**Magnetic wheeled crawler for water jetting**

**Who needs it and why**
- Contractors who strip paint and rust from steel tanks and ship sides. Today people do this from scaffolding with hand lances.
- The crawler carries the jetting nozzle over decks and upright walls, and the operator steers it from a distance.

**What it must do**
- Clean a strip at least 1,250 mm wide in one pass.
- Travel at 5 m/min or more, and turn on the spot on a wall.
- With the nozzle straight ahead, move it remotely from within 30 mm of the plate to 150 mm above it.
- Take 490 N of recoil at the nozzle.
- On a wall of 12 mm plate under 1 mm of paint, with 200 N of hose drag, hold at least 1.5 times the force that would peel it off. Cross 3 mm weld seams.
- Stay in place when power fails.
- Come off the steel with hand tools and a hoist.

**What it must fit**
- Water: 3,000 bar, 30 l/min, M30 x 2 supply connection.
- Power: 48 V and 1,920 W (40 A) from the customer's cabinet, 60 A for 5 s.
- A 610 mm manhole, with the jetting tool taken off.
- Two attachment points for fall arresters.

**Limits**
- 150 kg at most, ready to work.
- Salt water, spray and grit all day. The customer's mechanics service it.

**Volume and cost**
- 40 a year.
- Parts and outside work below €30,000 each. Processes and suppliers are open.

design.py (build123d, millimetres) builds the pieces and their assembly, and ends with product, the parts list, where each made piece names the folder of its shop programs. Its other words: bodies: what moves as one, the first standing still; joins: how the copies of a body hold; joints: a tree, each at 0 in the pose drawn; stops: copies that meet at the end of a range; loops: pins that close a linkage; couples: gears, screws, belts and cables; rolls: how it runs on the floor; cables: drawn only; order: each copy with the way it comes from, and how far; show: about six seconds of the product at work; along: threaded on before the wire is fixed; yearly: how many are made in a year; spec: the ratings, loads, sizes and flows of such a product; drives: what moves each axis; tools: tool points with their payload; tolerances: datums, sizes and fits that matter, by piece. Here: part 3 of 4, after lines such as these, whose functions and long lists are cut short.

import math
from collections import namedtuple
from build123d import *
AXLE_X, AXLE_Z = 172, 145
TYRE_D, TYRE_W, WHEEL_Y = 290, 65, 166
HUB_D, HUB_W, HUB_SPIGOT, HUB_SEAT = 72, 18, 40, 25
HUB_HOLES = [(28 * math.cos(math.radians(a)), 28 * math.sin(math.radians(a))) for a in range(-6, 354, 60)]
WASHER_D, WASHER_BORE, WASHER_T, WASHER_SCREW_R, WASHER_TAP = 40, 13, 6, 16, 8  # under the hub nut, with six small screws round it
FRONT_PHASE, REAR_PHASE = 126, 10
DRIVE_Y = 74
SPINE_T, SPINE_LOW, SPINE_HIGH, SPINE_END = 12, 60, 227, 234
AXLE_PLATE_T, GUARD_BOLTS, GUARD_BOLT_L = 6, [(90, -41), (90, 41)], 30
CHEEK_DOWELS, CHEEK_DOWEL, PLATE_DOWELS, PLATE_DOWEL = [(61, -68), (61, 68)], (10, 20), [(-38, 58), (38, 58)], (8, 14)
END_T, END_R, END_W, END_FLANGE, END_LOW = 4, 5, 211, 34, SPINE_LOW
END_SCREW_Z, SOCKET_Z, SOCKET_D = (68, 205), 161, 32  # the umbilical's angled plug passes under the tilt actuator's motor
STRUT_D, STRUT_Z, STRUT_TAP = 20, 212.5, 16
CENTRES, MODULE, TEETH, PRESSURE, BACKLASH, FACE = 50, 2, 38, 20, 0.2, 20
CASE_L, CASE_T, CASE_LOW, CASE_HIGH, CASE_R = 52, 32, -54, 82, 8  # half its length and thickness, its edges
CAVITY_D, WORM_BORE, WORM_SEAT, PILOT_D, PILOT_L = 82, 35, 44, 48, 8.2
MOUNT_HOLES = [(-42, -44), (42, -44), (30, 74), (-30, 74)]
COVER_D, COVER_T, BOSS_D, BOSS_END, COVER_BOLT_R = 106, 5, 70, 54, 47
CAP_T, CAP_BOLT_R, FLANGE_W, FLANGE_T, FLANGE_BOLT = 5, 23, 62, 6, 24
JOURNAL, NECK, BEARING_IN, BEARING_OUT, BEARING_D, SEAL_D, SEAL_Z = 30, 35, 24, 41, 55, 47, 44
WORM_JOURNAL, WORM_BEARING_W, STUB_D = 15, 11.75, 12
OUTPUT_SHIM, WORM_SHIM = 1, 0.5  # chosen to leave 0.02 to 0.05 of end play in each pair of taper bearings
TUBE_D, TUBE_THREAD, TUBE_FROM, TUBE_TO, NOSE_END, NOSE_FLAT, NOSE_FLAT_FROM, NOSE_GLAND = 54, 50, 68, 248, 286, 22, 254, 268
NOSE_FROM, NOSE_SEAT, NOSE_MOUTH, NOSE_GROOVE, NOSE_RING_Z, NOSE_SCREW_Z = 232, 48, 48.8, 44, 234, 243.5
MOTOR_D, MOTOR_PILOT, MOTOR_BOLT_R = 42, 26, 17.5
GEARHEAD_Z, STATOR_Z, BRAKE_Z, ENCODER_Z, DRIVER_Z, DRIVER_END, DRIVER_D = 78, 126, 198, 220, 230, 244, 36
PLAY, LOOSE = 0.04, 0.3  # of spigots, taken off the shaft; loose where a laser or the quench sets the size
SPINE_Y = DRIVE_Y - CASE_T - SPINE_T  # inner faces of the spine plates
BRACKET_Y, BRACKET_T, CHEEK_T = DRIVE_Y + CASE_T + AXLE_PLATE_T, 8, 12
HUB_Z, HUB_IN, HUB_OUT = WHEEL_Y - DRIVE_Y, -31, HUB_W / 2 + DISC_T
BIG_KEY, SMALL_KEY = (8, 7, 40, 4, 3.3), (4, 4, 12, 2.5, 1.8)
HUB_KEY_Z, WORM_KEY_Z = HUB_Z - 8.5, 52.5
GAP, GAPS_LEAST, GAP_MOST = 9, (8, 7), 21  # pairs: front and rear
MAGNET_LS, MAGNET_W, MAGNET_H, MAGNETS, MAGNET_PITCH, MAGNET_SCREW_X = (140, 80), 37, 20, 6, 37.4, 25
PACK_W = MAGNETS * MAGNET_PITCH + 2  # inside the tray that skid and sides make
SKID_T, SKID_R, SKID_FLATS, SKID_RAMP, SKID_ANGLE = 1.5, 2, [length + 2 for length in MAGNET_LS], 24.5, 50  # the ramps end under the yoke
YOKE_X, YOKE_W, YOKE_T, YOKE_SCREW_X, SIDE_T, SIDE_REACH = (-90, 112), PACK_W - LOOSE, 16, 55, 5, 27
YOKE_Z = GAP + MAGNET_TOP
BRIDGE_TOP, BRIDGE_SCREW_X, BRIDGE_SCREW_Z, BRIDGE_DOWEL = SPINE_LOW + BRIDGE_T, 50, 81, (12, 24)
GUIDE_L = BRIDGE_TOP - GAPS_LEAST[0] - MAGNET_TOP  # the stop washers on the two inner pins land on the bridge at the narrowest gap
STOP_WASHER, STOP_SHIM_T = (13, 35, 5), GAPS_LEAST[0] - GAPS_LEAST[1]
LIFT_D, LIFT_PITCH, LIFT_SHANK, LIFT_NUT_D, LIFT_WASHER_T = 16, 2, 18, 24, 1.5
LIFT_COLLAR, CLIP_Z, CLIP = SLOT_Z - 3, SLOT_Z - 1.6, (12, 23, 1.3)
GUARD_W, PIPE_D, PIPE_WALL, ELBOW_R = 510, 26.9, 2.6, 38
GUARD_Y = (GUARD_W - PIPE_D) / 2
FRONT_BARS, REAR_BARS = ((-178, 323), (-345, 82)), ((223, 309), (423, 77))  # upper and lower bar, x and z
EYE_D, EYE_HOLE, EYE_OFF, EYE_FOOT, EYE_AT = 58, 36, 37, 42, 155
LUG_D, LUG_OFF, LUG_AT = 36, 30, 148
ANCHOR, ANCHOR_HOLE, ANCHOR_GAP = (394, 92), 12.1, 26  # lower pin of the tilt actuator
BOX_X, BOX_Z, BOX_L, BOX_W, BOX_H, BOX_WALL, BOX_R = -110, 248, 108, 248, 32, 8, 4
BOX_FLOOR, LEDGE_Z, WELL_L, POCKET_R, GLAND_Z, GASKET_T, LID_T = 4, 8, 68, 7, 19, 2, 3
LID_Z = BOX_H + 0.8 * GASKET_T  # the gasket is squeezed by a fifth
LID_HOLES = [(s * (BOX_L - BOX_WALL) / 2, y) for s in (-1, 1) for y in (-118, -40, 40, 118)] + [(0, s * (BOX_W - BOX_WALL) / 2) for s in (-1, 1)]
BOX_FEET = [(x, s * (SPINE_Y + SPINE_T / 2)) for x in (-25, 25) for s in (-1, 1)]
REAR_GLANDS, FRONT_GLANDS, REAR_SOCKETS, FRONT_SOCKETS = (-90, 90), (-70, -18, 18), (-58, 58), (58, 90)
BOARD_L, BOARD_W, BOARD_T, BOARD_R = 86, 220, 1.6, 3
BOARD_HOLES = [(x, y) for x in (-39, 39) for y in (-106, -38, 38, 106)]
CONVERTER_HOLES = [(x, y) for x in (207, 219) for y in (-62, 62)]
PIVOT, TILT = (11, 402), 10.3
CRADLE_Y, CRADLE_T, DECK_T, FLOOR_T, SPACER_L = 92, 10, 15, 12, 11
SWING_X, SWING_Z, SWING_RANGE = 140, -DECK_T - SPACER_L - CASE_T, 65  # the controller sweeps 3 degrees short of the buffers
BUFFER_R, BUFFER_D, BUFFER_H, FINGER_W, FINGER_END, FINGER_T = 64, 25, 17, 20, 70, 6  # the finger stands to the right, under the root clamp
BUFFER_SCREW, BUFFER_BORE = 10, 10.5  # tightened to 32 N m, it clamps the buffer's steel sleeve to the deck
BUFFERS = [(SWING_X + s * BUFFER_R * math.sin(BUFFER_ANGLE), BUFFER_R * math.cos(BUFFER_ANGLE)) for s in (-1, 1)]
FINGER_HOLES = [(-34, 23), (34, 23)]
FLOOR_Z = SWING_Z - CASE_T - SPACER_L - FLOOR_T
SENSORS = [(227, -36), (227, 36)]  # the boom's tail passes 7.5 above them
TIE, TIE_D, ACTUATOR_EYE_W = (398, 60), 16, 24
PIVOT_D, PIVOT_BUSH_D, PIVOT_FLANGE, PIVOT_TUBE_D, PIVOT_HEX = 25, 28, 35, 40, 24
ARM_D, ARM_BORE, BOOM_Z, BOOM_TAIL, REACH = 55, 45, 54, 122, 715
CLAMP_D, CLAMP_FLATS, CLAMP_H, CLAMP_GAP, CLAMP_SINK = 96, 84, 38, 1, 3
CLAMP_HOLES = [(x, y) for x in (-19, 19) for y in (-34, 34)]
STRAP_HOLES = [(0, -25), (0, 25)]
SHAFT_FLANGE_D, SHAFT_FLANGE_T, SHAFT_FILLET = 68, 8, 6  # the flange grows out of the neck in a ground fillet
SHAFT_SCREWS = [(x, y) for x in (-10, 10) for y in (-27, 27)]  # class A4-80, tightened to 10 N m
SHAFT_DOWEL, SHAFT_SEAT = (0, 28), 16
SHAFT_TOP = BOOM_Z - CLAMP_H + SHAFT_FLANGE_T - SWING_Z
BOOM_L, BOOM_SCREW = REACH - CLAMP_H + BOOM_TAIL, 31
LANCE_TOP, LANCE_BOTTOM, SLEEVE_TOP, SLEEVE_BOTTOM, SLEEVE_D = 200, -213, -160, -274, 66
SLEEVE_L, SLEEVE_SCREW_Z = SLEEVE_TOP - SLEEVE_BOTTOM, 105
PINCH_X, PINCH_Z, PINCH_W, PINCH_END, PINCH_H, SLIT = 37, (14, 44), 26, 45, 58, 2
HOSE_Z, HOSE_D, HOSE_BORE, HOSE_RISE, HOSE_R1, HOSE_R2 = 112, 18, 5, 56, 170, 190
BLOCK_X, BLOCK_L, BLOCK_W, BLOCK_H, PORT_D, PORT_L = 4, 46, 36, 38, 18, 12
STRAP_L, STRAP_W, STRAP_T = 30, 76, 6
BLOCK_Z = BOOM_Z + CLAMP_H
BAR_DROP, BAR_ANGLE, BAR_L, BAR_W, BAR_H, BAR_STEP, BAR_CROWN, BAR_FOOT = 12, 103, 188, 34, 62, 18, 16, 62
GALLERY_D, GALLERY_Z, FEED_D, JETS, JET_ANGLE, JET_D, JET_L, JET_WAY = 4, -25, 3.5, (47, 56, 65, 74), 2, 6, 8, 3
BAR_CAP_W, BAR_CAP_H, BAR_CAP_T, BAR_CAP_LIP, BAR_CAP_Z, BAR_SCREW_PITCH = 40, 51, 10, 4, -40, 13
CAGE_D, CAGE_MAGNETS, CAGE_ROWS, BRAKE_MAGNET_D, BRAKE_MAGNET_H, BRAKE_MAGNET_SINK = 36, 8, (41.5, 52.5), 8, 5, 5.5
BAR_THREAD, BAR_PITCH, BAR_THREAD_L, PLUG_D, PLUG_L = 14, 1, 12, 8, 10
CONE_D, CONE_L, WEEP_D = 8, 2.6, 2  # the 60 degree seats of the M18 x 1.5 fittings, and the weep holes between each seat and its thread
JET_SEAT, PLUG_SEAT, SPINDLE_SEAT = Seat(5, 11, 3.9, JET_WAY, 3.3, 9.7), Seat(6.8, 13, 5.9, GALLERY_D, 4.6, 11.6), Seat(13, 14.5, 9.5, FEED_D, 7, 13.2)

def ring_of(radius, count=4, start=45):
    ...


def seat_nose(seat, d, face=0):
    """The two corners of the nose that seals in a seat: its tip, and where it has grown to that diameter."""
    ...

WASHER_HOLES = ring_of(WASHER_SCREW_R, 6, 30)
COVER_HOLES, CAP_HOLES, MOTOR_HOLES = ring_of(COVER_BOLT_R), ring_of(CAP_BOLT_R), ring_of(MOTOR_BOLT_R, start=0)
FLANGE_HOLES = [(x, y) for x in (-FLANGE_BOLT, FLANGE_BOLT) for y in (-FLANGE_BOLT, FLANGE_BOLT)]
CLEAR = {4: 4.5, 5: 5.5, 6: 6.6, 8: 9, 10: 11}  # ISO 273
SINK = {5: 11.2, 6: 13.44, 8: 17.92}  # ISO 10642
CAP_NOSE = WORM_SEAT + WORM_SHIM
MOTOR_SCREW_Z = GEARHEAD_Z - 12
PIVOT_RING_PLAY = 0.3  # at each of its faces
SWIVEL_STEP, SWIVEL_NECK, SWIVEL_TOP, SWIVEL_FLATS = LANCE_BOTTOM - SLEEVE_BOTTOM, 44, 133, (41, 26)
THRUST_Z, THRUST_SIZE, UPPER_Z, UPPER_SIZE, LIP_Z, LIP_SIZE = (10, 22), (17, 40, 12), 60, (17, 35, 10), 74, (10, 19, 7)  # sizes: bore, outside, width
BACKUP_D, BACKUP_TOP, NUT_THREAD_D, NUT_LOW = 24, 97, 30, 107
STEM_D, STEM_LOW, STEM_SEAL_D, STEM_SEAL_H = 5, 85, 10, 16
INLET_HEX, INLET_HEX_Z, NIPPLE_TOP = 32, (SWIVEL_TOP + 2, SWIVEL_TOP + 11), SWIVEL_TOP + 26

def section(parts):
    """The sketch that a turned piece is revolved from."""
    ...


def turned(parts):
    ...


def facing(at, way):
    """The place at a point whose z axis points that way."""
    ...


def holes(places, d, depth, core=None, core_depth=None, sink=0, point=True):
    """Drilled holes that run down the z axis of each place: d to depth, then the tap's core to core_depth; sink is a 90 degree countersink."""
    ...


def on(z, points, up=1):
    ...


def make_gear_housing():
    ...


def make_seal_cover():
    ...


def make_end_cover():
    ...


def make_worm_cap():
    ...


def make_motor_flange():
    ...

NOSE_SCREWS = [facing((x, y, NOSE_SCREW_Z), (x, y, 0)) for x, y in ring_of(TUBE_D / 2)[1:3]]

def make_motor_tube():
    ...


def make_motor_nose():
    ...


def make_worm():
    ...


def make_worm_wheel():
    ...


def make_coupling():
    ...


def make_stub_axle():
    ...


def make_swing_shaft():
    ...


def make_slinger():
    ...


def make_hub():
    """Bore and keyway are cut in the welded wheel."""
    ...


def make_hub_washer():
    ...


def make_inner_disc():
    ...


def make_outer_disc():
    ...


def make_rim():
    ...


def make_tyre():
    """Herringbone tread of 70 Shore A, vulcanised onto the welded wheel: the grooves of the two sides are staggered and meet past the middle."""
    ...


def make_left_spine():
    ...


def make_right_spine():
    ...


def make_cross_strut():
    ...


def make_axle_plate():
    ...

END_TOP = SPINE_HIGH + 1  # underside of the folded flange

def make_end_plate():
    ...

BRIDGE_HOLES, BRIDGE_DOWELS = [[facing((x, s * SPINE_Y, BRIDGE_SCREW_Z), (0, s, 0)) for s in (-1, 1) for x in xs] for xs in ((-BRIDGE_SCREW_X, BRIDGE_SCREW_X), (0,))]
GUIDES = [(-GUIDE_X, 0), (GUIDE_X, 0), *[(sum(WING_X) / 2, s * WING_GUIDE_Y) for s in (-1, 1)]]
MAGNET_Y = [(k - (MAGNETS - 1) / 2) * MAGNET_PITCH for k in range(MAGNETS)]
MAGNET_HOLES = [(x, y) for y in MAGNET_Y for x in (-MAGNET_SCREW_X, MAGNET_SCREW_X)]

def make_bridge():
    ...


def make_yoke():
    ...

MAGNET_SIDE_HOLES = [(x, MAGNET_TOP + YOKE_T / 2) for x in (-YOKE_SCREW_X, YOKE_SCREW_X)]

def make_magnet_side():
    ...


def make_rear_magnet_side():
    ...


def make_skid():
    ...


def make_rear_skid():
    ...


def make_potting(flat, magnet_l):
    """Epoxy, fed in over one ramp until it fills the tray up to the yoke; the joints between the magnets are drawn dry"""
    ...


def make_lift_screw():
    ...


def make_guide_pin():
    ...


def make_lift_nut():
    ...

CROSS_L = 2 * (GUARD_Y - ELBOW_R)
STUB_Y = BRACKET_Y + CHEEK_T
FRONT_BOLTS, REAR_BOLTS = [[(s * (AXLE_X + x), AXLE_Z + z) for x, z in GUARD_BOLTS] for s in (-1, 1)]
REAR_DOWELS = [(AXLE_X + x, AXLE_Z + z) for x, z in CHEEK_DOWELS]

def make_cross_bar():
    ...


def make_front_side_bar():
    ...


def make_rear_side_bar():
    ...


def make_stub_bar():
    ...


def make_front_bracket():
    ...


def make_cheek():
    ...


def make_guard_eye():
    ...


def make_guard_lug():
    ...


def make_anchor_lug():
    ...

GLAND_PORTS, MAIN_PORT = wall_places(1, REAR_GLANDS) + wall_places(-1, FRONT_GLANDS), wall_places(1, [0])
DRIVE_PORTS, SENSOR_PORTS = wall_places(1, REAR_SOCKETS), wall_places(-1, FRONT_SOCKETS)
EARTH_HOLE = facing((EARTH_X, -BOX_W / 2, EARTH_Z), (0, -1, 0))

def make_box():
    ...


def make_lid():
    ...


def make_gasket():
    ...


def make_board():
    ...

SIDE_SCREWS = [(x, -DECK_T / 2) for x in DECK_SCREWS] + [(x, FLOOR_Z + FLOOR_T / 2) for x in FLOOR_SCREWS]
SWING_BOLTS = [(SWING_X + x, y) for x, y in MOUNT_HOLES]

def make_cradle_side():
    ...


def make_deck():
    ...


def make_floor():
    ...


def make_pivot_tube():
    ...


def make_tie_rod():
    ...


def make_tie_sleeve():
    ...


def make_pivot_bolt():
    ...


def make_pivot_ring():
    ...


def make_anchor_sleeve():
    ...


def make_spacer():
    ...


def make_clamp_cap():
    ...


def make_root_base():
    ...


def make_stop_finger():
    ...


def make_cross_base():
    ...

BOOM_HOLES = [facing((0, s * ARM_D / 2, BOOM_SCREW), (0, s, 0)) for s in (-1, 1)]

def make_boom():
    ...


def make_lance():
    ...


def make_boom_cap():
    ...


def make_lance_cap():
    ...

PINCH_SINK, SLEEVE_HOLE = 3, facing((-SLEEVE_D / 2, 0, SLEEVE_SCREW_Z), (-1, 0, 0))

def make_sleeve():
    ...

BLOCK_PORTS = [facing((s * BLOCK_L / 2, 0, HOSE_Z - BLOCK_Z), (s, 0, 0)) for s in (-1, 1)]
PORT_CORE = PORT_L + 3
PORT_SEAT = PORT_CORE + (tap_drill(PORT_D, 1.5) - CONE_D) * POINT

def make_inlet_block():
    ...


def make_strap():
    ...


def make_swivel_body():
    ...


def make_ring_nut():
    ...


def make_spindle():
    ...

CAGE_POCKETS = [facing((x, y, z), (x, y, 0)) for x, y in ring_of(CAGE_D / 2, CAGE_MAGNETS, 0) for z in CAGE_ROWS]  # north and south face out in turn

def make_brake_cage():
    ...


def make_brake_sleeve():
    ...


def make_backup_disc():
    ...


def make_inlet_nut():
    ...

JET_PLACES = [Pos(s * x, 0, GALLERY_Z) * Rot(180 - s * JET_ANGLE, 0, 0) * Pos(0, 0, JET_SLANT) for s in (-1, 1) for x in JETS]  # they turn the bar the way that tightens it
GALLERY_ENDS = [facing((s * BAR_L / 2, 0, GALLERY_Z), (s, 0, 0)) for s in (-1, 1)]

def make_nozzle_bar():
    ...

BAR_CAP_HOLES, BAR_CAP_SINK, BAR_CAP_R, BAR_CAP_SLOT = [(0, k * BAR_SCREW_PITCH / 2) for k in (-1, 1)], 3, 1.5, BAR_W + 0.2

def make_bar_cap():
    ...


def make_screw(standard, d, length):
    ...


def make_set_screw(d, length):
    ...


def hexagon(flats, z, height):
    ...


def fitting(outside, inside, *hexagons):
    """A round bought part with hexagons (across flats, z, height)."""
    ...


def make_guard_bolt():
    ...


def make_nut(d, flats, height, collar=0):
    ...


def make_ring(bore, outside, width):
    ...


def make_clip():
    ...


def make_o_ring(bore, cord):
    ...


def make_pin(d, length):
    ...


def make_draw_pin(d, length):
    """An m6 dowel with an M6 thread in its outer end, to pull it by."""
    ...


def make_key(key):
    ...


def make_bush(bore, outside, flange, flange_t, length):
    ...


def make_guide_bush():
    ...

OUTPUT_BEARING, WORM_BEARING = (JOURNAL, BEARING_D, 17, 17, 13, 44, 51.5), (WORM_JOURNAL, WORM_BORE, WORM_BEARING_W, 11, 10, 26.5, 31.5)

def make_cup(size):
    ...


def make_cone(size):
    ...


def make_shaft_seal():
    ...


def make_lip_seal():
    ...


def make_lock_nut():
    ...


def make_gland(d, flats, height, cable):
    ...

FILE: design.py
def make_gearhead():
    with BuildPart() as case:
        revolve(section(([(MOTOR_PILOT - PLAY, GEARHEAD_Z - 2), (MOTOR_PILOT - PLAY, GEARHEAD_Z), (MOTOR_D, GEARHEAD_Z, 0.4), (MOTOR_D, STATOR_Z, 0.4)],
                         [(STUB_D + 0.06, GEARHEAD_Z - 2), (STUB_D + 0.06, GEARHEAD_Z + 14), (34, GEARHEAD_Z + 14), (34, STATOR_Z)])), Axis.Z)
        add(holes(on(GEARHEAD_Z, MOTOR_HOLES, -1), 4, 10), mode=Mode.SUBTRACT)
    return case.part


def make_planet_carrier():
    with BuildPart() as carrier:
        revolve(section(([(STUB_D - 0.02, 61, 0.5), (STUB_D - 0.02, GEARHEAD_Z + 14.1), (32, GEARHEAD_Z + 14.1), (32, GEARHEAD_Z + 20)], [])), Axis.Z)
        with BuildSketch(Plane.XY.offset(GEARHEAD_Z + 20)):
            with PolarLocations(10, 3):
                Circle(6.7)
        extrude(amount=STATOR_Z - GEARHEAD_Z - 20.1)
        with BuildSketch(Plane.YZ):
            with Locations((0, 68)):
                SlotOverall(SMALL_KEY[2], SMALL_KEY[0], rotation=90)
        extrude(amount=STUB_D / 2 + 1.5)
    return carrier.part


def make_stator():
    return turned(([(MOTOR_D, STATOR_Z, 0.4), (MOTOR_D, BRAKE_Z, 0.4)],
                   [(6.06, STATOR_Z), (6.06, STATOR_Z + 7), (20.8, STATOR_Z + 7), (20.8, BRAKE_Z - 7), (6.06, BRAKE_Z - 7), (6.06, BRAKE_Z)]))


def make_rotor():
    """Sun pinion, shaft, magnets, brake disc and encoder ring."""
    steps = [(6, GEARHEAD_Z + 21, STATOR_Z + 7.1), (20, STATOR_Z + 7.1, BRAKE_Z - 7.1), (6, BRAKE_Z - 7.1, BRAKE_Z + 0.2), (30, BRAKE_Z + 0.2, BRAKE_Z + 4),
             (6, BRAKE_Z + 4, ENCODER_Z + 2), (20, ENCODER_Z + 2, DRIVER_Z - 2)]
    return turned(([(d, z) for d, *ends in steps for z in ends], []))


def make_brake():
    return turned(([(MOTOR_D, BRAKE_Z, 0.4), (MOTOR_D, ENCODER_Z, 0.4)], [(32, BRAKE_Z), (32, BRAKE_Z + 4.2), (8, BRAKE_Z + 4.2), (8, ENCODER_Z)]))


def make_encoder():
    return make_ring(21, MOTOR_D, DRIVER_Z - ENCODER_Z)


PLUG_Z = DRIVER_END + 5


def make_driver():
    with BuildPart() as driver:
        revolve(section(([(DRIVER_D, DRIVER_Z, 0.4), (DRIVER_D, DRIVER_END, 0.8)], [])), Axis.Z)
        with Locations((0, 0, DRIVER_END)):
            Box(20, 12, 2 * (PLUG_Z - DRIVER_END))
    return driver.part


def make_magnet(length):
    with BuildPart() as block:
        Box(length, MAGNET_W, MAGNET_H, align=(Align.CENTER, Align.CENTER, Align.MIN))
        add(holes(on(0, [(-MAGNET_SCREW_X, 0), (MAGNET_SCREW_X, 0)], -1), CLEAR[6], MAGNET_H, sink=SINK[6]), mode=Mode.SUBTRACT)
    return block.part


def make_elbow():
    with BuildPart() as elbow:
        with BuildSketch(Plane.XZ):
            with Locations((ELBOW_R, 0)):
                Circle(PIPE_D / 2)
                Circle(PIPE_D / 2 - PIPE_WALL, mode=Mode.SUBTRACT)
        revolve(axis=Axis.Z, revolution_arc=90)
        chamfer(elbow.edges().filter_by(GeomType.CIRCLE).filter_by(lambda e: abs(e.radius - PIPE_D / 2) < 0.01), 0.8)
    return elbow.part


def make_socket():
    return fitting([(12, -7, 0.5), (12, 13, 0.5)], [(5, -7), (5, 13)], (15, 0, 3.5))


PLUG_BEND, PLUG_REACH = 19, 24


def make_sensor_plug():
    with BuildPart() as plug:
        revolve(section(([(15, 0, 0.5), (15, 10), (13.5, 10), (13.5, PLUG_BEND + 7, 2)], [(12, 0), (12, 9.5), (0, 9.5), (0, PLUG_BEND + 7)])), Axis.Z)
        with Locations(Pos(PLUG_REACH / 2, 0, PLUG_BEND) * Rot(0, 90, 0)):
            Cone(6, 4.2, PLUG_REACH)
    return plug.part


SENSOR_TOP, SENSOR_END = 19, -47


def make_sensor():
    return fitting([(12, SENSOR_END, 0.5), (12, SENSOR_END + 10), (18, SENSOR_END + 10), (18, SENSOR_TOP, 0.6)], [], (24, 0, 4))


DRIVE_PLUG_L = 68


def make_drive_plug():
    return turned(([(17, 0, 0.5), (17, 13), (15, 13), (15, 16), (19, 16, 0.5), (19, 46), (14, 48), (9, DRIVE_PLUG_L)], [(12, 0), (12, 9.5), (0, 9.5), (0, DRIVE_PLUG_L)]))


def make_umbilical_socket():
    return fitting([(20, -22, 1), (20, -11), (SOCKET_D, -11, 0.6), (SOCKET_D, 0), (42, 0), (42, 4, 0.5), (36, 4), (36, 26, 1)], [(28, 8), (28, 26)])


CONVERTER_X, CONVERTER_L, CONVERTER_W, CONVERTER_H, CONVERTER_FOOT = 247, 94, 110, 30, 4


def make_converter():
    with BuildPart() as case:
        with Locations((CONVERTER_X, 0, CONVERTER_H / 2)):
            Box(CONVERTER_L, CONVERTER_W, CONVERTER_H)
        with Locations((CONVERTER_X - 34, 0, CONVERTER_FOOT / 2)):
            Box(26, CONVERTER_W + 26, CONVERTER_FOOT)
        with Locations((CONVERTER_X, 0, CONVERTER_H)):
            with GridLocations(0, 10, 1, 10):
                Box(CONVERTER_L, 7, 18, mode=Mode.SUBTRACT)
        add(holes(on(CONVERTER_FOOT, CONVERTER_HOLES), CLEAR[4], CONVERTER_FOOT), mode=Mode.SUBTRACT)
    return case.part


CRADLE = Pos(PIVOT[0], 0, PIVOT[1]) * Rot(0, TILT, 0)


def tie_at(tilt):
    turn = math.radians(tilt)
    return PIVOT[0] + TIE[0] * math.cos(turn) + TIE[1] * math.sin(turn), PIVOT[1] - TIE[0] * math.sin(turn) + TIE[1] * math.cos(turn)


ACTUATOR_L = math.dist(tie_at(TILT), ANCHOR)
ROD_L, ROD_D, GEAR_TOP, GEAR_BOTTOM, ACTUATOR_MOTOR_X, OVERRIDE_X = 208, 25, 21, 93, 72, 45
GEAR_X, GEAR_L, GEAR_W, GEAR_SEAM, GEAR_BOSS_D = 30, 84, 62, GEAR_TOP + 12, 11  # the gear case and its screwed cover
GEAR_BOSSES = [(GEAR_X + x + math.copysign(GEAR_L / 2, x), y) for x, y in ring_of(GEAR_W / 2)]


def make_actuator():
    """z runs from the upper eye down the tube."""
    with BuildPart() as body:
        with BuildSketch(Plane.XY.offset(GEAR_TOP)):
            with Locations((GEAR_X, 0)):
                SlotCenterToCenter(GEAR_L, GEAR_W)
        extrude(amount=GEAR_BOTTOM - GEAR_TOP)
        fillet(body.edges().group_by(Axis.Z)[0], 4)
        with BuildSketch(Plane.XY.offset(GEAR_SEAM)):
            with Locations((GEAR_X, 0)):
                SlotCenterToCenter(GEAR_L, GEAR_W + 2)
                SlotCenterToCenter(GEAR_L, GEAR_W - 1.6, mode=Mode.SUBTRACT)
        extrude(amount=0.8, mode=Mode.SUBTRACT)
        with Locations(*[(x, y, GEAR_SEAM) for x, y in GEAR_BOSSES]):
            Cylinder(GEAR_BOSS_D / 2, 14)
        add([make_screw("ISO4762", 4, 12).moved(place) for place in on(GEAR_SEAM - 7, GEAR_BOSSES, -1)])
        with Locations((0, 0, GEAR_BOTTOM)):
            Cylinder(22, 137, align=(Align.CENTER, Align.CENTER, Align.MIN))
        with Locations((ACTUATOR_MOTOR_X, 0, GEAR_BOTTOM)):
            Cylinder(27, 75, align=(Align.CENTER, Align.CENTER, Align.MIN))
        with Locations((OVERRIDE_X, 0, 0)):
            add(hexagon(22, 10, 12))
        with BuildSketch(Plane.XZ):
            with Locations((0, 13)):
                SlotCenterToCenter(26, 28, rotation=90)
            Circle(TIE_D / 2 + 0.1, mode=Mode.SUBTRACT)
        extrude(amount=ACTUATOR_EYE_W / 2, both=True)
        with Locations((0, 0, 42)):
            Cylinder(ROD_D / 2 + 0.04, 220, align=(Align.CENTER, Align.CENTER, Align.MIN), mode=Mode.SUBTRACT)
    return body.part


def make_actuator_rod():
    with BuildPart() as rod:
        revolve(section(([(ROD_D, -ROD_L, 1), (ROD_D, 14, 2)], [])), Axis.Z)
        Cylinder(8, 2 * ROD_D, rotation=(90, 0, 0), mode=Mode.SUBTRACT)
    return rod.part


def make_override_cap():
    with BuildPart() as cap:
        revolve(section(([(27, -7, 1.5), (27, 10)], [])), Axis.Z)
        with PolarLocations(14.3, 12):
            Cylinder(1.6, 30, mode=Mode.SUBTRACT)
    return cap.part


FERRULE_L, HOSE_STOP = 98, 34
HOSE_START = BLOCK_X - BLOCK_L / 2 - 11
HOSE_END = SLEEVE_BOTTOM + NIPPLE_TOP - PORT_L


def make_hose():
    rise, crest = math.radians(HOSE_RISE), (HOSE_R2 - REACH, LANCE_TOP + 10)
    high = (crest[0] + HOSE_R2 * math.sin(rise), crest[1] + HOSE_R2 * math.cos(rise))
    low_z = HOSE_Z + HOSE_R1 * (1 - math.cos(rise))
    low = (high[0] + (high[1] - low_z) / math.tan(rise), low_z)
    foot = (low[0] + HOSE_R1 * math.sin(rise), HOSE_Z)
    with BuildPart() as hose:
        with BuildLine(Plane.XZ) as path:
            Line((HOSE_START - HOSE_STOP, HOSE_Z), foot)
            TangentArc(foot, low, tangent=(-1, 0))
            Line(low, high)
            TangentArc((-REACH, crest[1]), high, tangent=(0, 1))
            Line((-REACH, crest[1]), (-REACH, HOSE_END + HOSE_STOP))
        with BuildSketch(Plane((HOSE_START - HOSE_STOP, 0, HOSE_Z), z_dir=(-1, 0, 0))):
            Circle(HOSE_D / 2)
            Circle(HOSE_BORE / 2, mode=Mode.SUBTRACT)
        sweep(path=path.line)
    return hose.part


def make_hose_end():
    cone = [(PORT_D, PORT_L + 1), (CONE_D, PORT_L + 1), (CONE_D, PORT_L), (HOSE_BORE + 0.6, PORT_L - 0.8 * CONE_L), (HOSE_BORE, PORT_L - 0.8 * CONE_L)]
    return fitting([(22, 0), (22, 20), (14, 20), (14, 23), (21, 23, 1), (21, FERRULE_L, 0.6)],
                   [(PORT_D, 0), *cone, (HOSE_BORE, HOSE_STOP), (HOSE_D, HOSE_STOP), (HOSE_D, FERRULE_L)], (24, 0, 16))


NOSE_TIP = -PORT_SEAT - 0.8 * CONE_L
PORT_NOSE = [(HOSE_BORE + 0.6, NOSE_TIP), (CONE_D, -PORT_SEAT), (14, -PORT_CORE + 1), (14, -10), (PORT_D, -10, 1)]  # the cone seats before the hexagon does


def make_nipple():
    return fitting([*PORT_NOSE, (PORT_D, 23, 1)], [(HOSE_BORE, NOSE_TIP), (HOSE_BORE, 23 - CONE_L), (CONE_D, 23)], (27, 1, 8))


def make_inlet_adapter():
    return fitting([*PORT_NOSE, (PORT_D, 2), (26, 2), (26, 10), (30, 10), (30, 37, 1.3)], [(HOSE_BORE, NOSE_TIP), (HOSE_BORE, 30), (13, 37)], (30, 1, 7))  # M30 x 2 supply


def make_union_nut():
    return fitting([(34, 0), (34, 20), (27, 25)], [(30, 0), (30, 14), (15, 14), (15, 25)], (35, 0, 19))


def insert_outside(seat, thread_d, thread_l):
    """An insert's nose, neck and thread."""
    neck = seat.core - 0.5
    return [*seat_nose(seat, neck), (neck, -thread_l), (thread_d, -thread_l, 0.2), (thread_d, 0)]


def make_jet():
    outside = insert_outside(JET_SEAT, JET_D, JET_L - 1.5)
    with BuildPart() as jet:
        revolve(section((outside, [(2.5, outside[0][1]), (2.5, -5), (0.4, -4), (0.4, -3), (2.5, -3), (2.5, 0)])), Axis.Z)
        with BuildSketch():
            RegularPolygon(1.5, 6, major_radius=False)
        extrude(amount=-2.5, mode=Mode.SUBTRACT)
    return jet.part


def make_gallery_plug():
    with BuildPart() as plug:
        revolve(section((insert_outside(PLUG_SEAT, PLUG_D, PLUG_L - 2), [])), Axis.Z)
        with BuildSketch():
            RegularPolygon(2, 6, major_radius=False)
        extrude(amount=-4, mode=Mode.SUBTRACT)
    return plug.part


def make_brake_magnet():
    return turned(([(BRAKE_MAGNET_D, 0), (BRAKE_MAGNET_D, BRAKE_MAGNET_H)], []))


def make_ball_ring(bore, outside, width, inner):
    middle = bore + 0.32 * (outside - bore)
    return make_ring(bore, middle, width) if inner else make_ring(middle + 0.1, outside, width)


# ================================================================ where everything stands
def upright(y):
    """A plate drawn in x and z, its first face at y and its thickness toward -y."""
    return Pos(0, y, 0) * Rot(90, 0, 0)


def pair(inner, thickness):
    return [upright(-inner), upright(inner + thickness)]


def frame(at, x, z):
    return Location(Plane(origin=at, x_dir=x, z_dir=z))


def spot(place, *local):
    return list((place * Pos(*(local or (0, 0, 0)))).position)


def way(place, *local):
    return [round(a - b, 6) for a, b in zip(spot(place, *(local or (0, 0, 1))), spot(place))]


def each(bases, places):
    return [base * place for base in bases for place in places]


FLIP, HERE, SIDES = Rot(0, 180, 0), Location(), (-1, 1)
CORNERS = [(sx, sy) for sx in SIDES for sy in SIDES]
DRIVES = ["front left", "front right", "rear left", "rear right", "swing"]
ARM = CRADLE * Pos(SWING_X, 0, 0)
HOUSINGS = [frame((sx * AXLE_X, sy * DRIVE_Y, AXLE_Z), (sx, 0, 0), (0, -1, 0)) for sx, sy in CORNERS] + [ARM * Pos(0, 0, SWING_Z)]
FLIPS, PHASES = [HERE, FLIP, HERE, FLIP, HERE], [FRONT_PHASE, FRONT_PHASE, REAR_PHASE, REAR_PHASE, 0]
OUTPUTS = [h * f for h, f in zip(HOUSINGS, FLIPS)]
SHAFTS = [h * Rot(0, 0, a) * f for h, a, f in zip(HOUSINGS, PHASES, FLIPS)]
MOTORS = [h * frame((0, CENTRES, 0), (0, 1, 0), (-1, 0, 0)) for h in HOUSINGS]
WORMS = [m * Rot(0, 0, -TEETH * a % 360) for m, a in zip(MOTORS, PHASES)]
NOSES = [m * Rot(0, 0, a) for m, a in zip(MOTORS, (90, -90, 90, -90, 180))]
WHEELS = [s * Pos(0, 0, HUB_Z) for s in SHAFTS[:4]]
OUTPUT_BEARINGS = each(SHAFTS, [f * Pos(0, 0, BEARING_OUT) * FLIP for f in (HERE, FLIP)])
WORM_BEARINGS = each(WORMS, [f * Pos(0, 0, WORM_SEAT) * FLIP for f in (HERE, FLIP)])
AXLES = [Pos(s * AXLE_X, 0, 0) for s in SIDES]
ENDS = [Rot(0, 0, 180), HERE]
BOX = Pos(BOX_X, 0, BOX_Z)
ROOT, CROSS = ARM * Pos(0, 0, BOOM_Z), ARM * Pos(-REACH, 0, BOOM_Z)
CAPS = [ROOT, CROSS * frame((0, 0, 0), (0, 0, 1), (-1, 0, 0))]
CROSS_BASE = CROSS * frame((0, 0, 0), (0, 0, 1), (1, 0, 0))
BOOM = CROSS_BASE * Pos(0, 0, CLAMP_H)
SWIVEL = ARM * Pos(-REACH, 0, SLEEVE_BOTTOM)
THRUST_BEARINGS, SPINDLE_BEARING = [SWIVEL * Pos(0, 0, z) for z in THRUST_Z], SWIVEL * Pos(0, 0, UPPER_Z)
BAR = SWIVEL * Pos(0, 0, -BAR_DROP) * Rot(0, 0, BAR_ANGLE)
BAR_CAPS = [BAR * frame((s * BAR_L / 2, 0, BAR_CAP_Z), (0, 1, 0), (s, 0, 0)) for s in SIDES]
BLOCK = ARM * Pos(BLOCK_X, 0, BLOCK_Z)
ACTUATOR = Location(Plane((tie_at(TILT)[0], 0, tie_at(TILT)[1]), z_dir=(ANCHOR[0] - tie_at(TILT)[0], 0, ANCHOR[1] - tie_at(TILT)[1]),
                          x_dir=(ANCHOR[1] - tie_at(TILT)[1], 0, tie_at(TILT)[0] - ANCHOR[0])))
SENSOR_PLUGS = [CRADLE * frame((x, y, SENSOR_END + 8), (0, 1, 0), (0, 0, -1)) for x, y in SENSORS]
BOX_PLUGS = [BOX * frame((-BOX_L / 2 - 5, y, GLAND_Z), (0, 0, -1), (-1, 0, 0)) for y in FRONT_SOCKETS]
DRIVE_PLUGS = [BOX * port * Pos(0, 0, 5) for port in DRIVE_PORTS]
CARRIAGES, PACKS = [axle * end for axle, end in zip(AXLES, ENDS)], each(AXLES, [Pos(0, 0, GAP)])
STOP_SEATS = [carriage * Pos(x, y, YOKE_Z + GUIDE_L + shim) for carriage, shim in zip(CARRIAGES, (0, STOP_SHIM_T)) for x, y in GUIDES[:2]]
FINGER = ROOT * Pos(0, 0, -CLAMP_H - FINGER_T)


def guard(bars):
    """The plane of a guard: its origin is the middle of the upper bar, x runs down the slope, y across."""
    (x0, z0), (x1, z1) = bars
    return frame((x0, 0, z0), (x1 - x0, 0, z1 - z0), (z0 - z1, 0, x1 - x0)), math.dist(*bars)


GUARDS = [guard(FRONT_BARS), guard(REAR_BARS)]
FRONT_GUARD, REAR_GUARD = GUARDS[0][0], GUARDS[1][0]
ELBOWS = [g * Pos(x, s * CROSS_L / 2, 0) * Rot(0, 0, a) for g, length in GUARDS for x, s, a in ((ELBOW_R, -1, 180), (ELBOW_R, 1, 90), (length - ELBOW_R, -1, -90), (length - ELBOW_R, 1, 0))]


def side_bars(g):
    return [g * facing((ELBOW_R, s * GUARD_Y, 0), (1, 0, 0)) for s in SIDES]


def side_plates(g, along, toward):
    return [g * frame((along, s * GUARD_Y + toward * BRACKET_T / 2, 0), (1, 0, 0), (0, -toward, 0)) for s in SIDES]


if __name__ == "__main__":
    def copies(piece, places):
        return [place * piece for place in places]

    assembly = Compound(children=[
        upright(-SPINE_Y) * make_left_spine(),  # Left spine-1
        upright(SPINE_Y + SPINE_T) * make_right_spine(),  # Right spine-1
        *copies(make_cross_strut(), each(AXLES, [facing((0, 0, STRUT_Z), (0, 1, 0))])),  # Cross strut
        *copies(make_screw("ISO10642", 8, 25), each(AXLES, [facing((0, s * (SPINE_Y + SPINE_T), STRUT_Z), (0, s, 0)) for s in SIDES])),  # Strut screw
        *copies(make_axle_plate(), [h * Pos(0, 0, CASE_T if sy < 0 else -CASE_T - AXLE_PLATE_T) for h, (_, sy) in zip(HOUSINGS, CORNERS)]),  # Axle plate
        *copies(make_pin(*PLATE_DOWEL), [h * p for h, (_, sy) in zip(HOUSINGS, CORNERS) for p in on(-sy * (CASE_T + AXLE_PLATE_T), PLATE_DOWELS, sy)]),  # Plate dowel
        *copies(make_screw("ISO4762", 8, 80), [h * p for h, (_, sy) in zip(HOUSINGS, CORNERS) for p in on(-sy * (CASE_T + AXLE_PLATE_T), MOUNT_HOLES, -sy)]),  # Drive bolt
        *copies(make_end_plate(), ENDS),  # End plate
        *copies(make_screw("ISO4762", 6, 16), each(ENDS, [facing((SPINE_END + END_T, s * (SPINE_Y + SPINE_T / 2), z), (1, 0, 0)) for s in SIDES for z in END_SCREW_Z])),  # End plate screw
        *copies(make_gear_housing(), HOUSINGS),  # Gear housing
        *copies(make_seal_cover(), OUTPUTS),  # Seal cover
        *copies(make_end_cover(), each(OUTPUTS, [FLIP])),  # End cover
        *copies(make_o_ring(78, 2), each(OUTPUTS, [Pos(0, 0, 27.35), Pos(0, 0, -27.35)])),  # Cover O-ring
        *copies(make_screw("ISO4762", 5, 16), each(OUTPUTS, each([HERE, FLIP], on(CASE_T + COVER_T, COVER_HOLES)))),  # Cover screw
        *copies(make_shaft_seal(), each(OUTPUTS, [Pos(0, 0, SEAL_Z)])),  # Shaft seal
        *copies(make_cup(OUTPUT_BEARING), OUTPUT_BEARINGS),  # Output bearing cup
        *copies(make_cone(OUTPUT_BEARING), OUTPUT_BEARINGS),  # Output bearing cone
        *copies(make_stub_axle(), SHAFTS[:4]),  # Stub axle
        SHAFTS[4] * make_swing_shaft(),  # Swing shaft-1
        SHAFTS[4] * make_slinger(),  # Slinger-1
        *copies(make_key(BIG_KEY), each(SHAFTS, [Pos(JOURNAL / 2 - BIG_KEY[3], 0, 0)])),  # Wheel key
        *copies(make_worm_wheel(), SHAFTS),  # Worm wheel
        *copies(make_ring(JOURNAL + 0.1, 42, OUTPUT_SHIM), each(SHAFTS, [Pos(0, 0, -BEARING_IN)])),  # Output shim
        *copies(make_lock_nut(), each(SHAFTS, [Pos(0, 0, -BEARING_OUT)])),  # Bearing nut
        *copies(make_worm(), WORMS),  # Worm
        *copies(make_cup(WORM_BEARING), WORM_BEARINGS),  # Worm bearing cup
        *copies(make_cone(WORM_BEARING), WORM_BEARINGS),  # Worm bearing cone
        *copies(make_ring(25, WORM_BORE - 0.1, WORM_SHIM), each(MOTORS, [Pos(0, 0, -CAP_NOSE)])),  # Worm shim
        *copies(make_worm_cap(), each(MOTORS, [FLIP])),  # Worm cap
        *copies(make_o_ring(32, 1.5), each(MOTORS, [Pos(0, 0, -48.5)])),  # Cap O-ring
        *copies(make_screw("ISO4762", 4, 12), each(MOTORS, each([FLIP], on(CASE_L + CAP_T, CAP_HOLES)))),  # Cap screw
        *copies(make_key(SMALL_KEY), each(WORMS, [Pos(STUB_D / 2 - SMALL_KEY[3], 0, WORM_KEY_Z)])),  # Worm key
        *copies(make_coupling(), WORMS),  # Coupling
        *copies(make_motor_flange(), MOTORS),  # Motor flange
        *copies(make_o_ring(45, 1.5), each(MOTORS, [Pos(0, 0, 49.8)])),  # Flange O-ring
        *copies(make_screw("ISO4762", 5, 16), each(MOTORS, on(CASE_L + FLANGE_T, FLANGE_HOLES))),  # Flange screw
        *copies(make_screw("ISO4762", 4, 20), each(MOTORS, on(MOTOR_SCREW_Z, MOTOR_HOLES, -1))),  # Motor screw
        *copies(make_gearhead(), MOTORS),  # Gearhead
        *copies(make_planet_carrier(), WORMS),  # Planet carrier
        *copies(make_stator(), MOTORS),  # Motor stator
        *copies(make_rotor(), MOTORS),  # Motor rotor
        *copies(make_brake(), MOTORS),  # Motor brake
        *copies(make_encoder(), each(MOTORS, [Pos(0, 0, ENCODER_Z)])),  # Motor encoder
        *copies(make_driver(), NOSES),  # Motor driver
        *copies(make_motor_tube(), NOSES),  # Motor tube
        *copies(make_o_ring(47, 2), each(MOTORS, [Pos(0, 0, TUBE_FROM + 1.5)])),  # Tube O-ring
        *copies(make_motor_nose(), NOSES),  # Motor nose
        *copies(make_o_ring(44, 2), each(MOTORS, [Pos(0, 0, NOSE_RING_Z + 1.35)])),  # Nose O-ring
        *copies(make_set_screw(3, 5), each(NOSES, NOSE_SCREWS)),  # Nose screw
        *copies(make_gland(12, 14, 19, 6), each(NOSES, [facing((NOSE_FLAT, 0, NOSE_GLAND), (1, 0, 0))])),  # Motor gland
        *copies(make_hub(), WHEELS),  # Hub
        *copies(make_key(BIG_KEY), each(SHAFTS[:4], [Pos(HUB_SEAT / 2 - BIG_KEY[3], 0, HUB_KEY_Z)])),  # Hub key
        *copies(make_inner_disc(), each(WHEELS, [Pos(0, 0, -HUB_OUT)])),  # Inner disc
        *copies(make_outer_disc(), each(WHEELS, [Pos(0, 0, HUB_W / 2)])),  # Outer disc
        *copies(make_screw("ISO10642", 6, 20), each(WHEELS, on(HUB_OUT, HUB_HOLES))),  # Hub screw
        *copies(make_rim(), WHEELS),  # Rim
        *copies(make_tyre(), [upright(sy * WHEEL_Y) * Pos(sx * AXLE_X, AXLE_Z, 0) for sx, sy in CORNERS]),  # Tyre
        *copies(make_hub_washer(), each(WHEELS, [Pos(0, 0, HUB_OUT)])),  # Hub washer
        *copies(make_screw("ISO4762", 4, 12), each(WHEELS, on(HUB_OUT + WASHER_T, WASHER_HOLES))),  # Washer screw
        *copies(make_nut(12, 18, 10.8, 3.6), each(WHEELS, [Pos(0, 0, HUB_OUT + WASHER_T)])),  # Hub nut
        *copies(make_bridge(), CARRIAGES),  # Magnet bridge
        *copies(make_screw("ISO10642", 8, 25), each(AXLES, [p * Pos(0, 0, SPINE_T) for p in BRIDGE_HOLES])),  # Bridge screw
        *copies(make_pin(*BRIDGE_DOWEL), each(AXLES, [p * Pos(0, 0, SPINE_T - BRIDGE_DOWEL[1]) for p in BRIDGE_DOWELS])),  # Bridge dowel
        *copies(make_guide_bush(), each(CARRIAGES, on(SPINE_LOW, GUIDES))),  # Guide bush
        *copies(make_ring(LIFT_SHANK + 0.2, 32, LIFT_WASHER_T), each(AXLES, [Pos(0, 0, BRIDGE_TOP)])),  # Thrust washer
        *copies(make_lift_screw(), AXLES),  # Lift screw
        *copies(make_clip(), each(AXLES, [Pos(0, 0, CLIP_Z) * Rot(0, 0, 90)])),  # Keeper clip
        *copies(make_yoke(), each(CARRIAGES, [Pos(0, 0, YOKE_Z)])),  # Yoke
        *copies(make_lift_nut(), each(AXLES, [Pos(0, 0, YOKE_Z)])),  # Lift nut
        *copies(make_guide_pin(), each(CARRIAGES, on(YOKE_Z, GUIDES))),  # Guide pin
        *copies(make_ring(12.1, 24, STOP_SHIM_T), each(STOP_SEATS[2:], [Pos(0, 0, -STOP_SHIM_T)])),  # Stop shim
        *copies(make_ring(*STOP_WASHER), STOP_SEATS),  # Stop washer
        *copies(make_screw("ISO4762", 12, 20), each(STOP_SEATS, [Pos(0, 0, STOP_WASHER[2])])),  # Stop screw
        *copies(make_magnet(MAGNET_LS[0]), each(PACKS[:1], [Pos(0, y, SKID_T) for y in MAGNET_Y])),  # Magnet
        *copies(make_magnet(MAGNET_LS[1]), each(PACKS[1:], [Pos(0, y, SKID_T) for y in MAGNET_Y])),  # Rear magnet
        *copies(make_screw("ISO10642", 6, 35), each(PACKS, on(SKID_T, MAGNET_HOLES, -1))),  # Magnet screw
        PACKS[0] * make_skid(),  # Skid-1
        PACKS[1] * make_rear_skid(),  # Rear skid-1
        *copies(make_magnet_side(), each(PACKS[:1], pair(PACK_W / 2, SIDE_T))),  # Magnet side
        *copies(make_rear_magnet_side(), each(PACKS[1:], pair(PACK_W / 2, SIDE_T))),  # Rear magnet side

        *copies(make_screw("ISO4762", 6, 16), each(PACKS, [facing((x, s * (PACK_W / 2 + SIDE_T), z), (0, s, 0)) for s in SIDES for x, z in MAGNET_SIDE_HOLES])),  # Yoke screw
        PACKS[0] * make_potting(SKID_FLATS[0], MAGNET_LS[0]),  # Potting-1
        PACKS[1] * make_potting(SKID_FLATS[1], MAGNET_LS[1]),  # Rear potting-1
        *copies(make_front_bracket(), pair(BRACKET_Y, BRACKET_T)),  # Front bracket
        *copies(make_cheek(), pair(BRACKET_Y, CHEEK_T)),  # Cheek
        *copies(make_cross_bar(), [facing((x, -CROSS_L / 2, z), (0, 1, 0)) for x, z in (*FRONT_BARS, REAR_BARS[1])]),  # Cross bar
        *copies(make_stub_bar(), [facing((REAR_BARS[0][0], s * STUB_Y, REAR_BARS[0][1]), (0, s, 0)) for s in SIDES]),  # Stub bar
        *copies(make_elbow(), ELBOWS),  # Elbow
        *copies(make_front_side_bar(), side_bars(FRONT_GUARD)),  # Front side bar
        *copies(make_rear_side_bar(), side_bars(REAR_GUARD)),  # Rear side bar
        *copies(make_guard_lug(), side_plates(FRONT_GUARD, LUG_AT, 1)),  # Guard lug
        *copies(make_guard_eye(), side_plates(REAR_GUARD, EYE_AT, -1)),  # Guard eye
        *copies(make_anchor_lug(), pair(ANCHOR_GAP / 2, BRACKET_T)),  # Anchor lug
        *copies(make_ring(10.5, 20, 2), [facing((x, s * (DRIVE_Y + CASE_T), z), (0, -s, 0)) for bolts in (FRONT_BOLTS, REAR_BOLTS) for s in SIDES for x, z in bolts]),  # Guard washer
        *copies(make_guard_bolt(), [facing((x, s * (DRIVE_Y + CASE_T - 2), z), (0, -s, 0)) for bolts in (FRONT_BOLTS, REAR_BOLTS) for s in SIDES for x, z in bolts]),  # Guard bolt
        *copies(make_nut(10, 16, 8.4), [facing((x, s * (BRACKET_Y + t), z), (0, s, 0)) for bolts, t in ((FRONT_BOLTS, BRACKET_T), (REAR_BOLTS, CHEEK_T)) for s in SIDES for x, z in bolts]),  # Guard nut
        *copies(make_draw_pin(*CHEEK_DOWEL), [facing((x, s * (DRIVE_Y + CASE_T), z), (0, s, 0)) for s in SIDES for x, z in REAR_DOWELS]),  # Cheek dowel
        BOX * make_box(),  # Box-1
        BOX * EARTH_HOLE * make_screw("ISO7380", 4, 6),  # Earth screw-1
        *copies(make_screw("ISO10642", 5, 16), each([BOX], on(BOX_FLOOR, BOX_FEET))),  # Box screw
        BOX * Pos(0, 0, LEDGE_Z) * make_board(),  # Distribution board-1
        *copies(make_screw("ISO4762", 3, 6), each([BOX], on(LEDGE_Z + BOARD_T, BOARD_HOLES))),  # Board screw
        BOX * Pos(0, 0, BOX_H) * make_gasket(),  # Lid gasket-1
        BOX * Pos(0, 0, LID_Z) * make_lid(),  # Lid-1
        *copies(make_screw("ISO7380", 4, 12), each([BOX], on(LID_Z + LID_T, LID_HOLES))),  # Lid screw
        *copies(make_gland(12, 14, 19, 6), each([BOX], GLAND_PORTS)),  # Box gland
        BOX * MAIN_PORT[0] * make_gland(20, 24, 24, 12),  # Main gland-1
        *copies(make_socket(), each([BOX], SENSOR_PORTS)),  # Sensor socket
        *copies(make_socket(), each([BOX], DRIVE_PORTS)),  # Drive socket
        *copies(make_sensor_plug(), SENSOR_PLUGS + BOX_PLUGS),  # Sensor plug
        *copies(make_drive_plug(), DRIVE_PLUGS),  # Drive plug
        facing((SPINE_END + END_T, 0, SOCKET_Z), (1, 0, 0)) * make_umbilical_socket(),  # Umbilical socket-1
        facing((SPINE_END, 0, SOCKET_Z), (-1, 0, 0)) * make_nut(SOCKET_D, 36, 4),  # Socket nut-1
        Pos(0, 0, END_TOP + END_T) * make_converter(),  # Converter-1
        *copies(make_screw("ISO4762", 4, 8), on(END_TOP + END_T + CONVERTER_FOOT, CONVERTER_HOLES)),  # Converter screw
        *copies(make_bush(PIVOT_D, PIVOT_BUSH_D, PIVOT_FLANGE, 1.5, 21.5), [facing((PIVOT[0], s * (BRACKET_Y + CHEEK_T), PIVOT[1]), (0, s, 0)) for s in SIDES]),  # Pivot bush
        *copies(make_cradle_side(), each([CRADLE], pair(CRADLE_Y, CRADLE_T))),  # Cradle side
        CRADLE * Pos(0, 0, -DECK_T) * make_deck(),  # Deck-1
        CRADLE * Pos(0, 0, FLOOR_Z) * make_floor(),  # Cradle floor-1
        *copies(make_screw("ISO4762", 6, 20), [CRADLE * facing((x, s * (CRADLE_Y + CRADLE_T), z), (0, s, 0)) for s in SIDES for x, z in SIDE_SCREWS]),  # Cradle screw
        *copies(make_spacer(), each([CRADLE], on(-DECK_T - SPACER_L, SWING_BOLTS) + on(FLOOR_Z + FLOOR_T, SWING_BOLTS))),  # Spacer
        *copies(make_screw("ISO4762", 8, 110), each([CRADLE], on(FLOOR_Z, SWING_BOLTS, -1))),  # Swing drive bolt
        CRADLE * upright(0) * make_pivot_tube(),  # Pivot bar-1
        *copies(make_pivot_ring(), [CRADLE * facing((0, s * (CRADLE_Y + CRADLE_T + PIVOT_RING_PLAY), 0), (0, s, 0)) for s in SIDES]),  # Pivot ring
        *copies(make_pivot_bolt(), [CRADLE * facing((0, s * (CRADLE_Y + CRADLE_T), 0), (0, s, 0)) for s in SIDES]),  # Pivot bolt
        CRADLE * Pos(TIE[0], 0, TIE[1]) * upright(0) * make_tie_rod(),  # Tie rod-1
        *copies(make_tie_sleeve(), [CRADLE * facing((TIE[0], s * CRADLE_Y, TIE[1]), (0, -s, 0)) for s in SIDES]),  # Tie sleeve
        *copies(make_screw("ISO4762", 8, 25), [CRADLE * facing((TIE[0], s * (CRADLE_Y + CRADLE_T), TIE[1]), (0, s, 0)) for s in SIDES]),  # Tie screw
        *copies(make_sensor(), each([CRADLE], on(0, SENSORS))),  # Swing sensor
        *copies(make_ring(BUFFER_BORE, BUFFER_D, BUFFER_H), each([CRADLE], on(0, BUFFERS))),  # Swing buffer
        *copies(make_screw("ISO7380", BUFFER_SCREW, 35), each([CRADLE], on(BUFFER_H, BUFFERS))),  # Buffer screw
        ACTUATOR * make_actuator(),  # Actuator-1
        ACTUATOR * Pos(OVERRIDE_X, 0, 0) * make_override_cap(),  # Override cap-1
        ACTUATOR * Pos(0, 0, ACTUATOR_L) * make_actuator_rod(),  # Actuator rod-1
        facing((ANCHOR[0], 0, ANCHOR[1]), (0, 1, 0)) * make_anchor_sleeve(),  # Anchor sleeve-1
        facing((ANCHOR[0], -ANCHOR_GAP / 2 - BRACKET_T, ANCHOR[1]), (0, -1, 0)) * make_screw("ISO4762", 12, 60),  # Anchor bolt-1
        facing((ANCHOR[0], ANCHOR_GAP / 2 + BRACKET_T, ANCHOR[1]), (0, 1, 0)) * make_nut(12, 18, 10.8, 3.6),  # Anchor nut-1
        ROOT * Rot(180, 0, 0) * make_root_base(),  # Root base-1
        FINGER * make_stop_finger(),  # Stop finger-1
        *copies(make_screw("ISO4762", 6, 16), each([FINGER], on(0, FINGER_HOLES, -1))),  # Finger screw
        *copies(make_screw("ISO4762", 6, 16), each([ROOT], on(SHAFT_SEAT - CLAMP_H, SHAFT_SCREWS))),  # Shaft screw
        SHAFTS[4] * Pos(*SHAFT_DOWEL, SHAFT_TOP - SHAFT_FLANGE_T) * make_pin(6, 14),  # Shaft dowel-1
        *copies(make_clamp_cap(), CAPS),  # Clamp cap
        *copies(make_screw("ISO4762", 8, 55), each(CAPS, on(CLAMP_H - CLAMP_SINK, CLAMP_HOLES))),  # Clamp screw
        BOOM * make_boom(),  # Boom-1
        BOOM * Pos(0, 0, BOOM_L) * make_boom_cap(),  # Boom cap-1
        CROSS_BASE * make_cross_base(),  # Cross base-1
        *copies(make_screw("ISO7380", 6, 16), each([BOOM], BOOM_HOLES)),  # Boom screw
        SWIVEL * Pos(0, 0, SWIVEL_STEP) * make_lance(),  # Lance-1
        ARM * Pos(-REACH, 0, LANCE_TOP) * make_lance_cap(),  # Lance cap-1
        SWIVEL * make_sleeve(),  # Sleeve-1
        SWIVEL * facing((0.5 - SLEEVE_D / 2, 0, SLEEVE_SCREW_Z), (-1, 0, 0)) * make_screw("ISO7380", 5, 10),  # Sleeve screw-1
        *copies(make_screw("ISO4762", 6, 20), [SWIVEL * facing((PINCH_X, PINCH_SINK - PINCH_W / 2, z), (0, -1, 0)) for z in PINCH_Z]),  # Pinch screw
        BLOCK * make_inlet_block(),  # Inlet block-1
        ARM * Pos(0, 0, BLOCK_Z + BLOCK_H) * make_strap(),  # Strap-1
        *copies(make_screw("ISO4762", 6, 55), each([ARM], on(BLOCK_Z + BLOCK_H + STRAP_T, STRAP_HOLES))),  # Strap screw
        BLOCK * BLOCK_PORTS[0] * make_nipple(),  # Hose nipple-1
        BLOCK * BLOCK_PORTS[1] * make_inlet_adapter(),  # Inlet adapter-1
        BLOCK * BLOCK_PORTS[1] * Pos(0, 0, 23) * make_union_nut(),  # Union nut-1
        ARM * make_hose(),  # Hose-1
        *copies(make_hose_end(), [ARM * facing((HOSE_START, 0, HOSE_Z), (-1, 0, 0)), ARM * Pos(-REACH, 0, HOSE_END)]),  # Hose end
        SWIVEL * make_swivel_body(),  # Swivel body-1
        SWIVEL * make_ring_nut(),  # Ring nut-1
        SWIVEL * make_spindle(),  # Spindle-1
        SWIVEL * Pos(0, 0, LIP_Z) * make_lip_seal(),  # Lip seal-1
        SPINDLE_BEARING * make_ball_ring(*UPPER_SIZE, True),  # Spindle bearing inner-1
        SPINDLE_BEARING * make_ball_ring(*UPPER_SIZE, False),  # Spindle bearing outer-1
        *copies(make_ball_ring(*THRUST_SIZE, True), THRUST_BEARINGS),  # Thrust bearing inner
        *copies(make_ball_ring(*THRUST_SIZE, False), THRUST_BEARINGS),  # Thrust bearing outer
        SWIVEL * make_brake_cage(),  # Brake cage-1
        *copies(make_brake_magnet(), each(each([SWIVEL], CAGE_POCKETS), [Pos(0, 0, -BRAKE_MAGNET_SINK)])),  # Brake magnet
        SWIVEL * make_brake_sleeve(),  # Brake sleeve-1
        SWIVEL * make_backup_disc(),  # Backup disc-1
        SWIVEL * Pos(0, 0, BACKUP_TOP) * make_ring(STEM_D, STEM_SEAL_D, STEM_SEAL_H),  # Spindle seal-1
        SWIVEL * Pos(0, 0, BACKUP_TOP + 0.75) * make_o_ring(STEM_SEAL_D, 1.5),  # Stem O-ring-1
        SWIVEL * make_inlet_nut(),  # Inlet nut-1
        BAR * make_nozzle_bar(),  # Nozzle bar-1
        *copies(make_jet(), each([BAR], JET_PLACES)),  # Jet insert
        *copies(make_gallery_plug(), each([BAR], GALLERY_ENDS)),  # Gallery plug
        *copies(make_bar_cap(), BAR_CAPS),  # Bar cap
        *copies(make_screw("ISO4762", 5, 16), each(BAR_CAPS, on(BAR_CAP_T - BAR_CAP_SINK, BAR_CAP_HOLES))),  # Bar cap screw
    ])


# ================================================================ the product
def named(name, *numbers):
    return [f"{name}-{n}" for n in numbers]


def lot(name, k=0, count=1):
    """The copies of a piece that belong to the k-th of several like groups."""
    return named(name, *range(k * count + 1, (k + 1) * count + 1))


def one(name, k=0):
    return f"{name}-{k + 1}"


def thread(male, d, pitch, start, end, place=HERE):
    return {"male": male, "d": d, "pitch": pitch, "from": spot(place, 0, 0, start), "to": spot(place, 0, 0, end)}


ALU, STAINLESS, SHAFT_STEEL = "aluminium 6061-T6", "stainless steel 316", "stainless steel 420"
CASE_STEEL, BRONZE, ACETAL = "case-hardening steel 16MnCr5", "phosphor bronze", "acetal (POM)"
# Aged to 38 HRC it is tough, bears salt water, and yields at 1000 MPa, 1.25 times the stress at the bore of the spindle's stem
PRESSURE_STEEL = "stainless steel 15-5 PH, 1.4545, remelted, aged to H1025"
CHEEK_STEEL = "stainless steel 2205 duplex"  # yields at 450 MPa; the cheeks see up to 209 at the end of a sweep
BLACK, GOLD, BLASTED = "#17171b anodised aluminium", "#d9ab3c anodised aluminium", "stainless steel"
MADE = {
    (ALU, BLACK): ["Left spine", "Right spine", "Gear housing", "Seal cover", "End cover", "Worm cap", "Motor flange", "Motor tube", "Motor nose", "Magnet bridge", "Cradle side", "Deck",
                   "Cradle floor", "Spacer", "Pivot bar", "Tie sleeve", "Boom", "Boom cap", "Lance", "Lance cap", "Sleeve", "Cross strut"],
    (ALU, GOLD): ["Box", "Slinger", "Root base", "Clamp cap", "Cross base"],
    (ALU, "aluminium"): ["Brake cage"],
    (STAINLESS, BLASTED): ["Axle plate", "End plate", "Hub", "Hub washer", "Inner disc", "Outer disc", "Rim", "Lift screw", "Guide pin", "Skid", "Rear skid", "Magnet side", "Rear magnet side",
                           "Front bracket", "Cross bar", "Stub bar", "Front side bar", "Rear side bar", "Guard lug", "Guard eye", "Anchor lug", "Lid", "Pivot bolt", "Strap", "Stop finger"],
    (CHEEK_STEEL, BLASTED): ["Cheek"],
    (SHAFT_STEEL, BLASTED): ["Stub axle", "Swing shaft", "Tie rod"],
    (PRESSURE_STEEL, BLASTED): ["Swivel body", "Inlet block", "Inlet nut", "Backup disc", "Spindle", "Nozzle bar"],
    ("steel C45", "blackened steel"): ["Coupling"],
    ("mild steel S235", "nickel"): ["Yoke"],
    (BRONZE, "bronze"): ["Lift nut", "Anchor sleeve", "Ring nut"],
    ("copper", "copper"): ["Brake sleeve"],
    (ACETAL, "black plastic"): ["Pivot ring", "Bar cap"],
    ("rubber NR", "black rubber"): ["Tyre"],
    ("silicone", "black rubber"): ["Lid gasket"],
    ("FR4", "green"): ["Distribution board"],
}
STANDARD = {  # A4-70 unless named; each screw in a tapped hole, like each turned thread that is done up for good, gets medium thread locker; threads between two pieces of 15-5 PH get anti-seize paste instead
    "Drive bolt": "ISO4762 M8x80", "End plate screw": "ISO4762 M6x16", "Cover screw": "ISO4762 M5x16", "Cap screw": "ISO4762 M4x12", "Flange screw": "ISO4762 M5x16",
    "Motor screw": "ISO4762 M4x20", "Hub screw": "ISO10642 M6x20", "Hub nut": "ISO7040 M12", "Bridge screw": "ISO10642 M8x25", "Keeper clip": "DIN6799 12",
    "Yoke screw": "ISO4762 M6x16", "Magnet screw": "ISO10642 M6x35", "Strut screw": "ISO10642 M8x25", "Guard washer": "ISO7089 M10", "Guard bolt": f"ISO4017 M10x{GUARD_BOLT_L}", "Guard nut": "ISO4032 M10",
    "Board screw": "ISO4762 M3x6", "Lid screw": "ISO7380 M4x12", "Converter screw": "ISO4762 M4x8", "Cradle screw": "ISO4762 M6x20", "Swing drive bolt": "ISO4762 M8x110",
    "Tie screw": "ISO4762 M8x25", "Anchor bolt": "ISO4762 M12x60", "Anchor nut": "ISO7040 M12", "Shaft screw": "ISO4762 M6x16 A4-80", "Shaft dowel": "ISO2338 6x14", "Clamp screw": "ISO4762 M8x55",
    "Boom screw": "ISO7380 M6x16", "Sleeve screw": "ISO7380 M5x10", "Pinch screw": "ISO4762 M6x20", "Strap screw": "ISO4762 M6x55", "Bar cap screw": "ISO4762 M5x16",
    "Nose screw": "ISO4026 M3x5", "Buffer screw": "ISO7380 M10x35", "Finger screw": "ISO4762 M6x16", "Stop screw": "ISO4762 M12x20", "Washer screw": "ISO4762 M4x12", "Earth screw": "ISO7380 M4x6",
    "Plate dowel": "ISO2338 8x14", "Bridge dowel": "ISO2338 12x24",
}
GEAR_MOTOR = "brushless planetary gear motor 42 mm, 48 V, 220 W, 6000 rpm, gearbox 24 to 1, with spring brake 24 V 0.5 N m, encoder and CANopen driver 10 A with enable input"
LINEAR_ACTUATOR = "electric linear actuator 24 V, 1200 N, 12 mm/s, stroke 140, self-locking, with overload clutch, current cut-off, end switches and CAN driver, IP67"
HOSE = "water jetting hose assembly DN5, 3000 bar, orange sheath, 2 x M18 x 1.5 swivel"
BEARING_7203 = "stainless angular contact ball bearing S7203 B 2RS, 17 x 40 x 12, 9 kN, matched for tandem mounting"
BEARING_6003 = "stainless deep groove ball bearing S6003 2RS, 17 x 35 x 10"
BEARING_32006, BEARING_30202 = "taper roller bearing 32006, 30 x 55 x 17", "taper roller bearing 30202, 15 x 35 x 11.75"
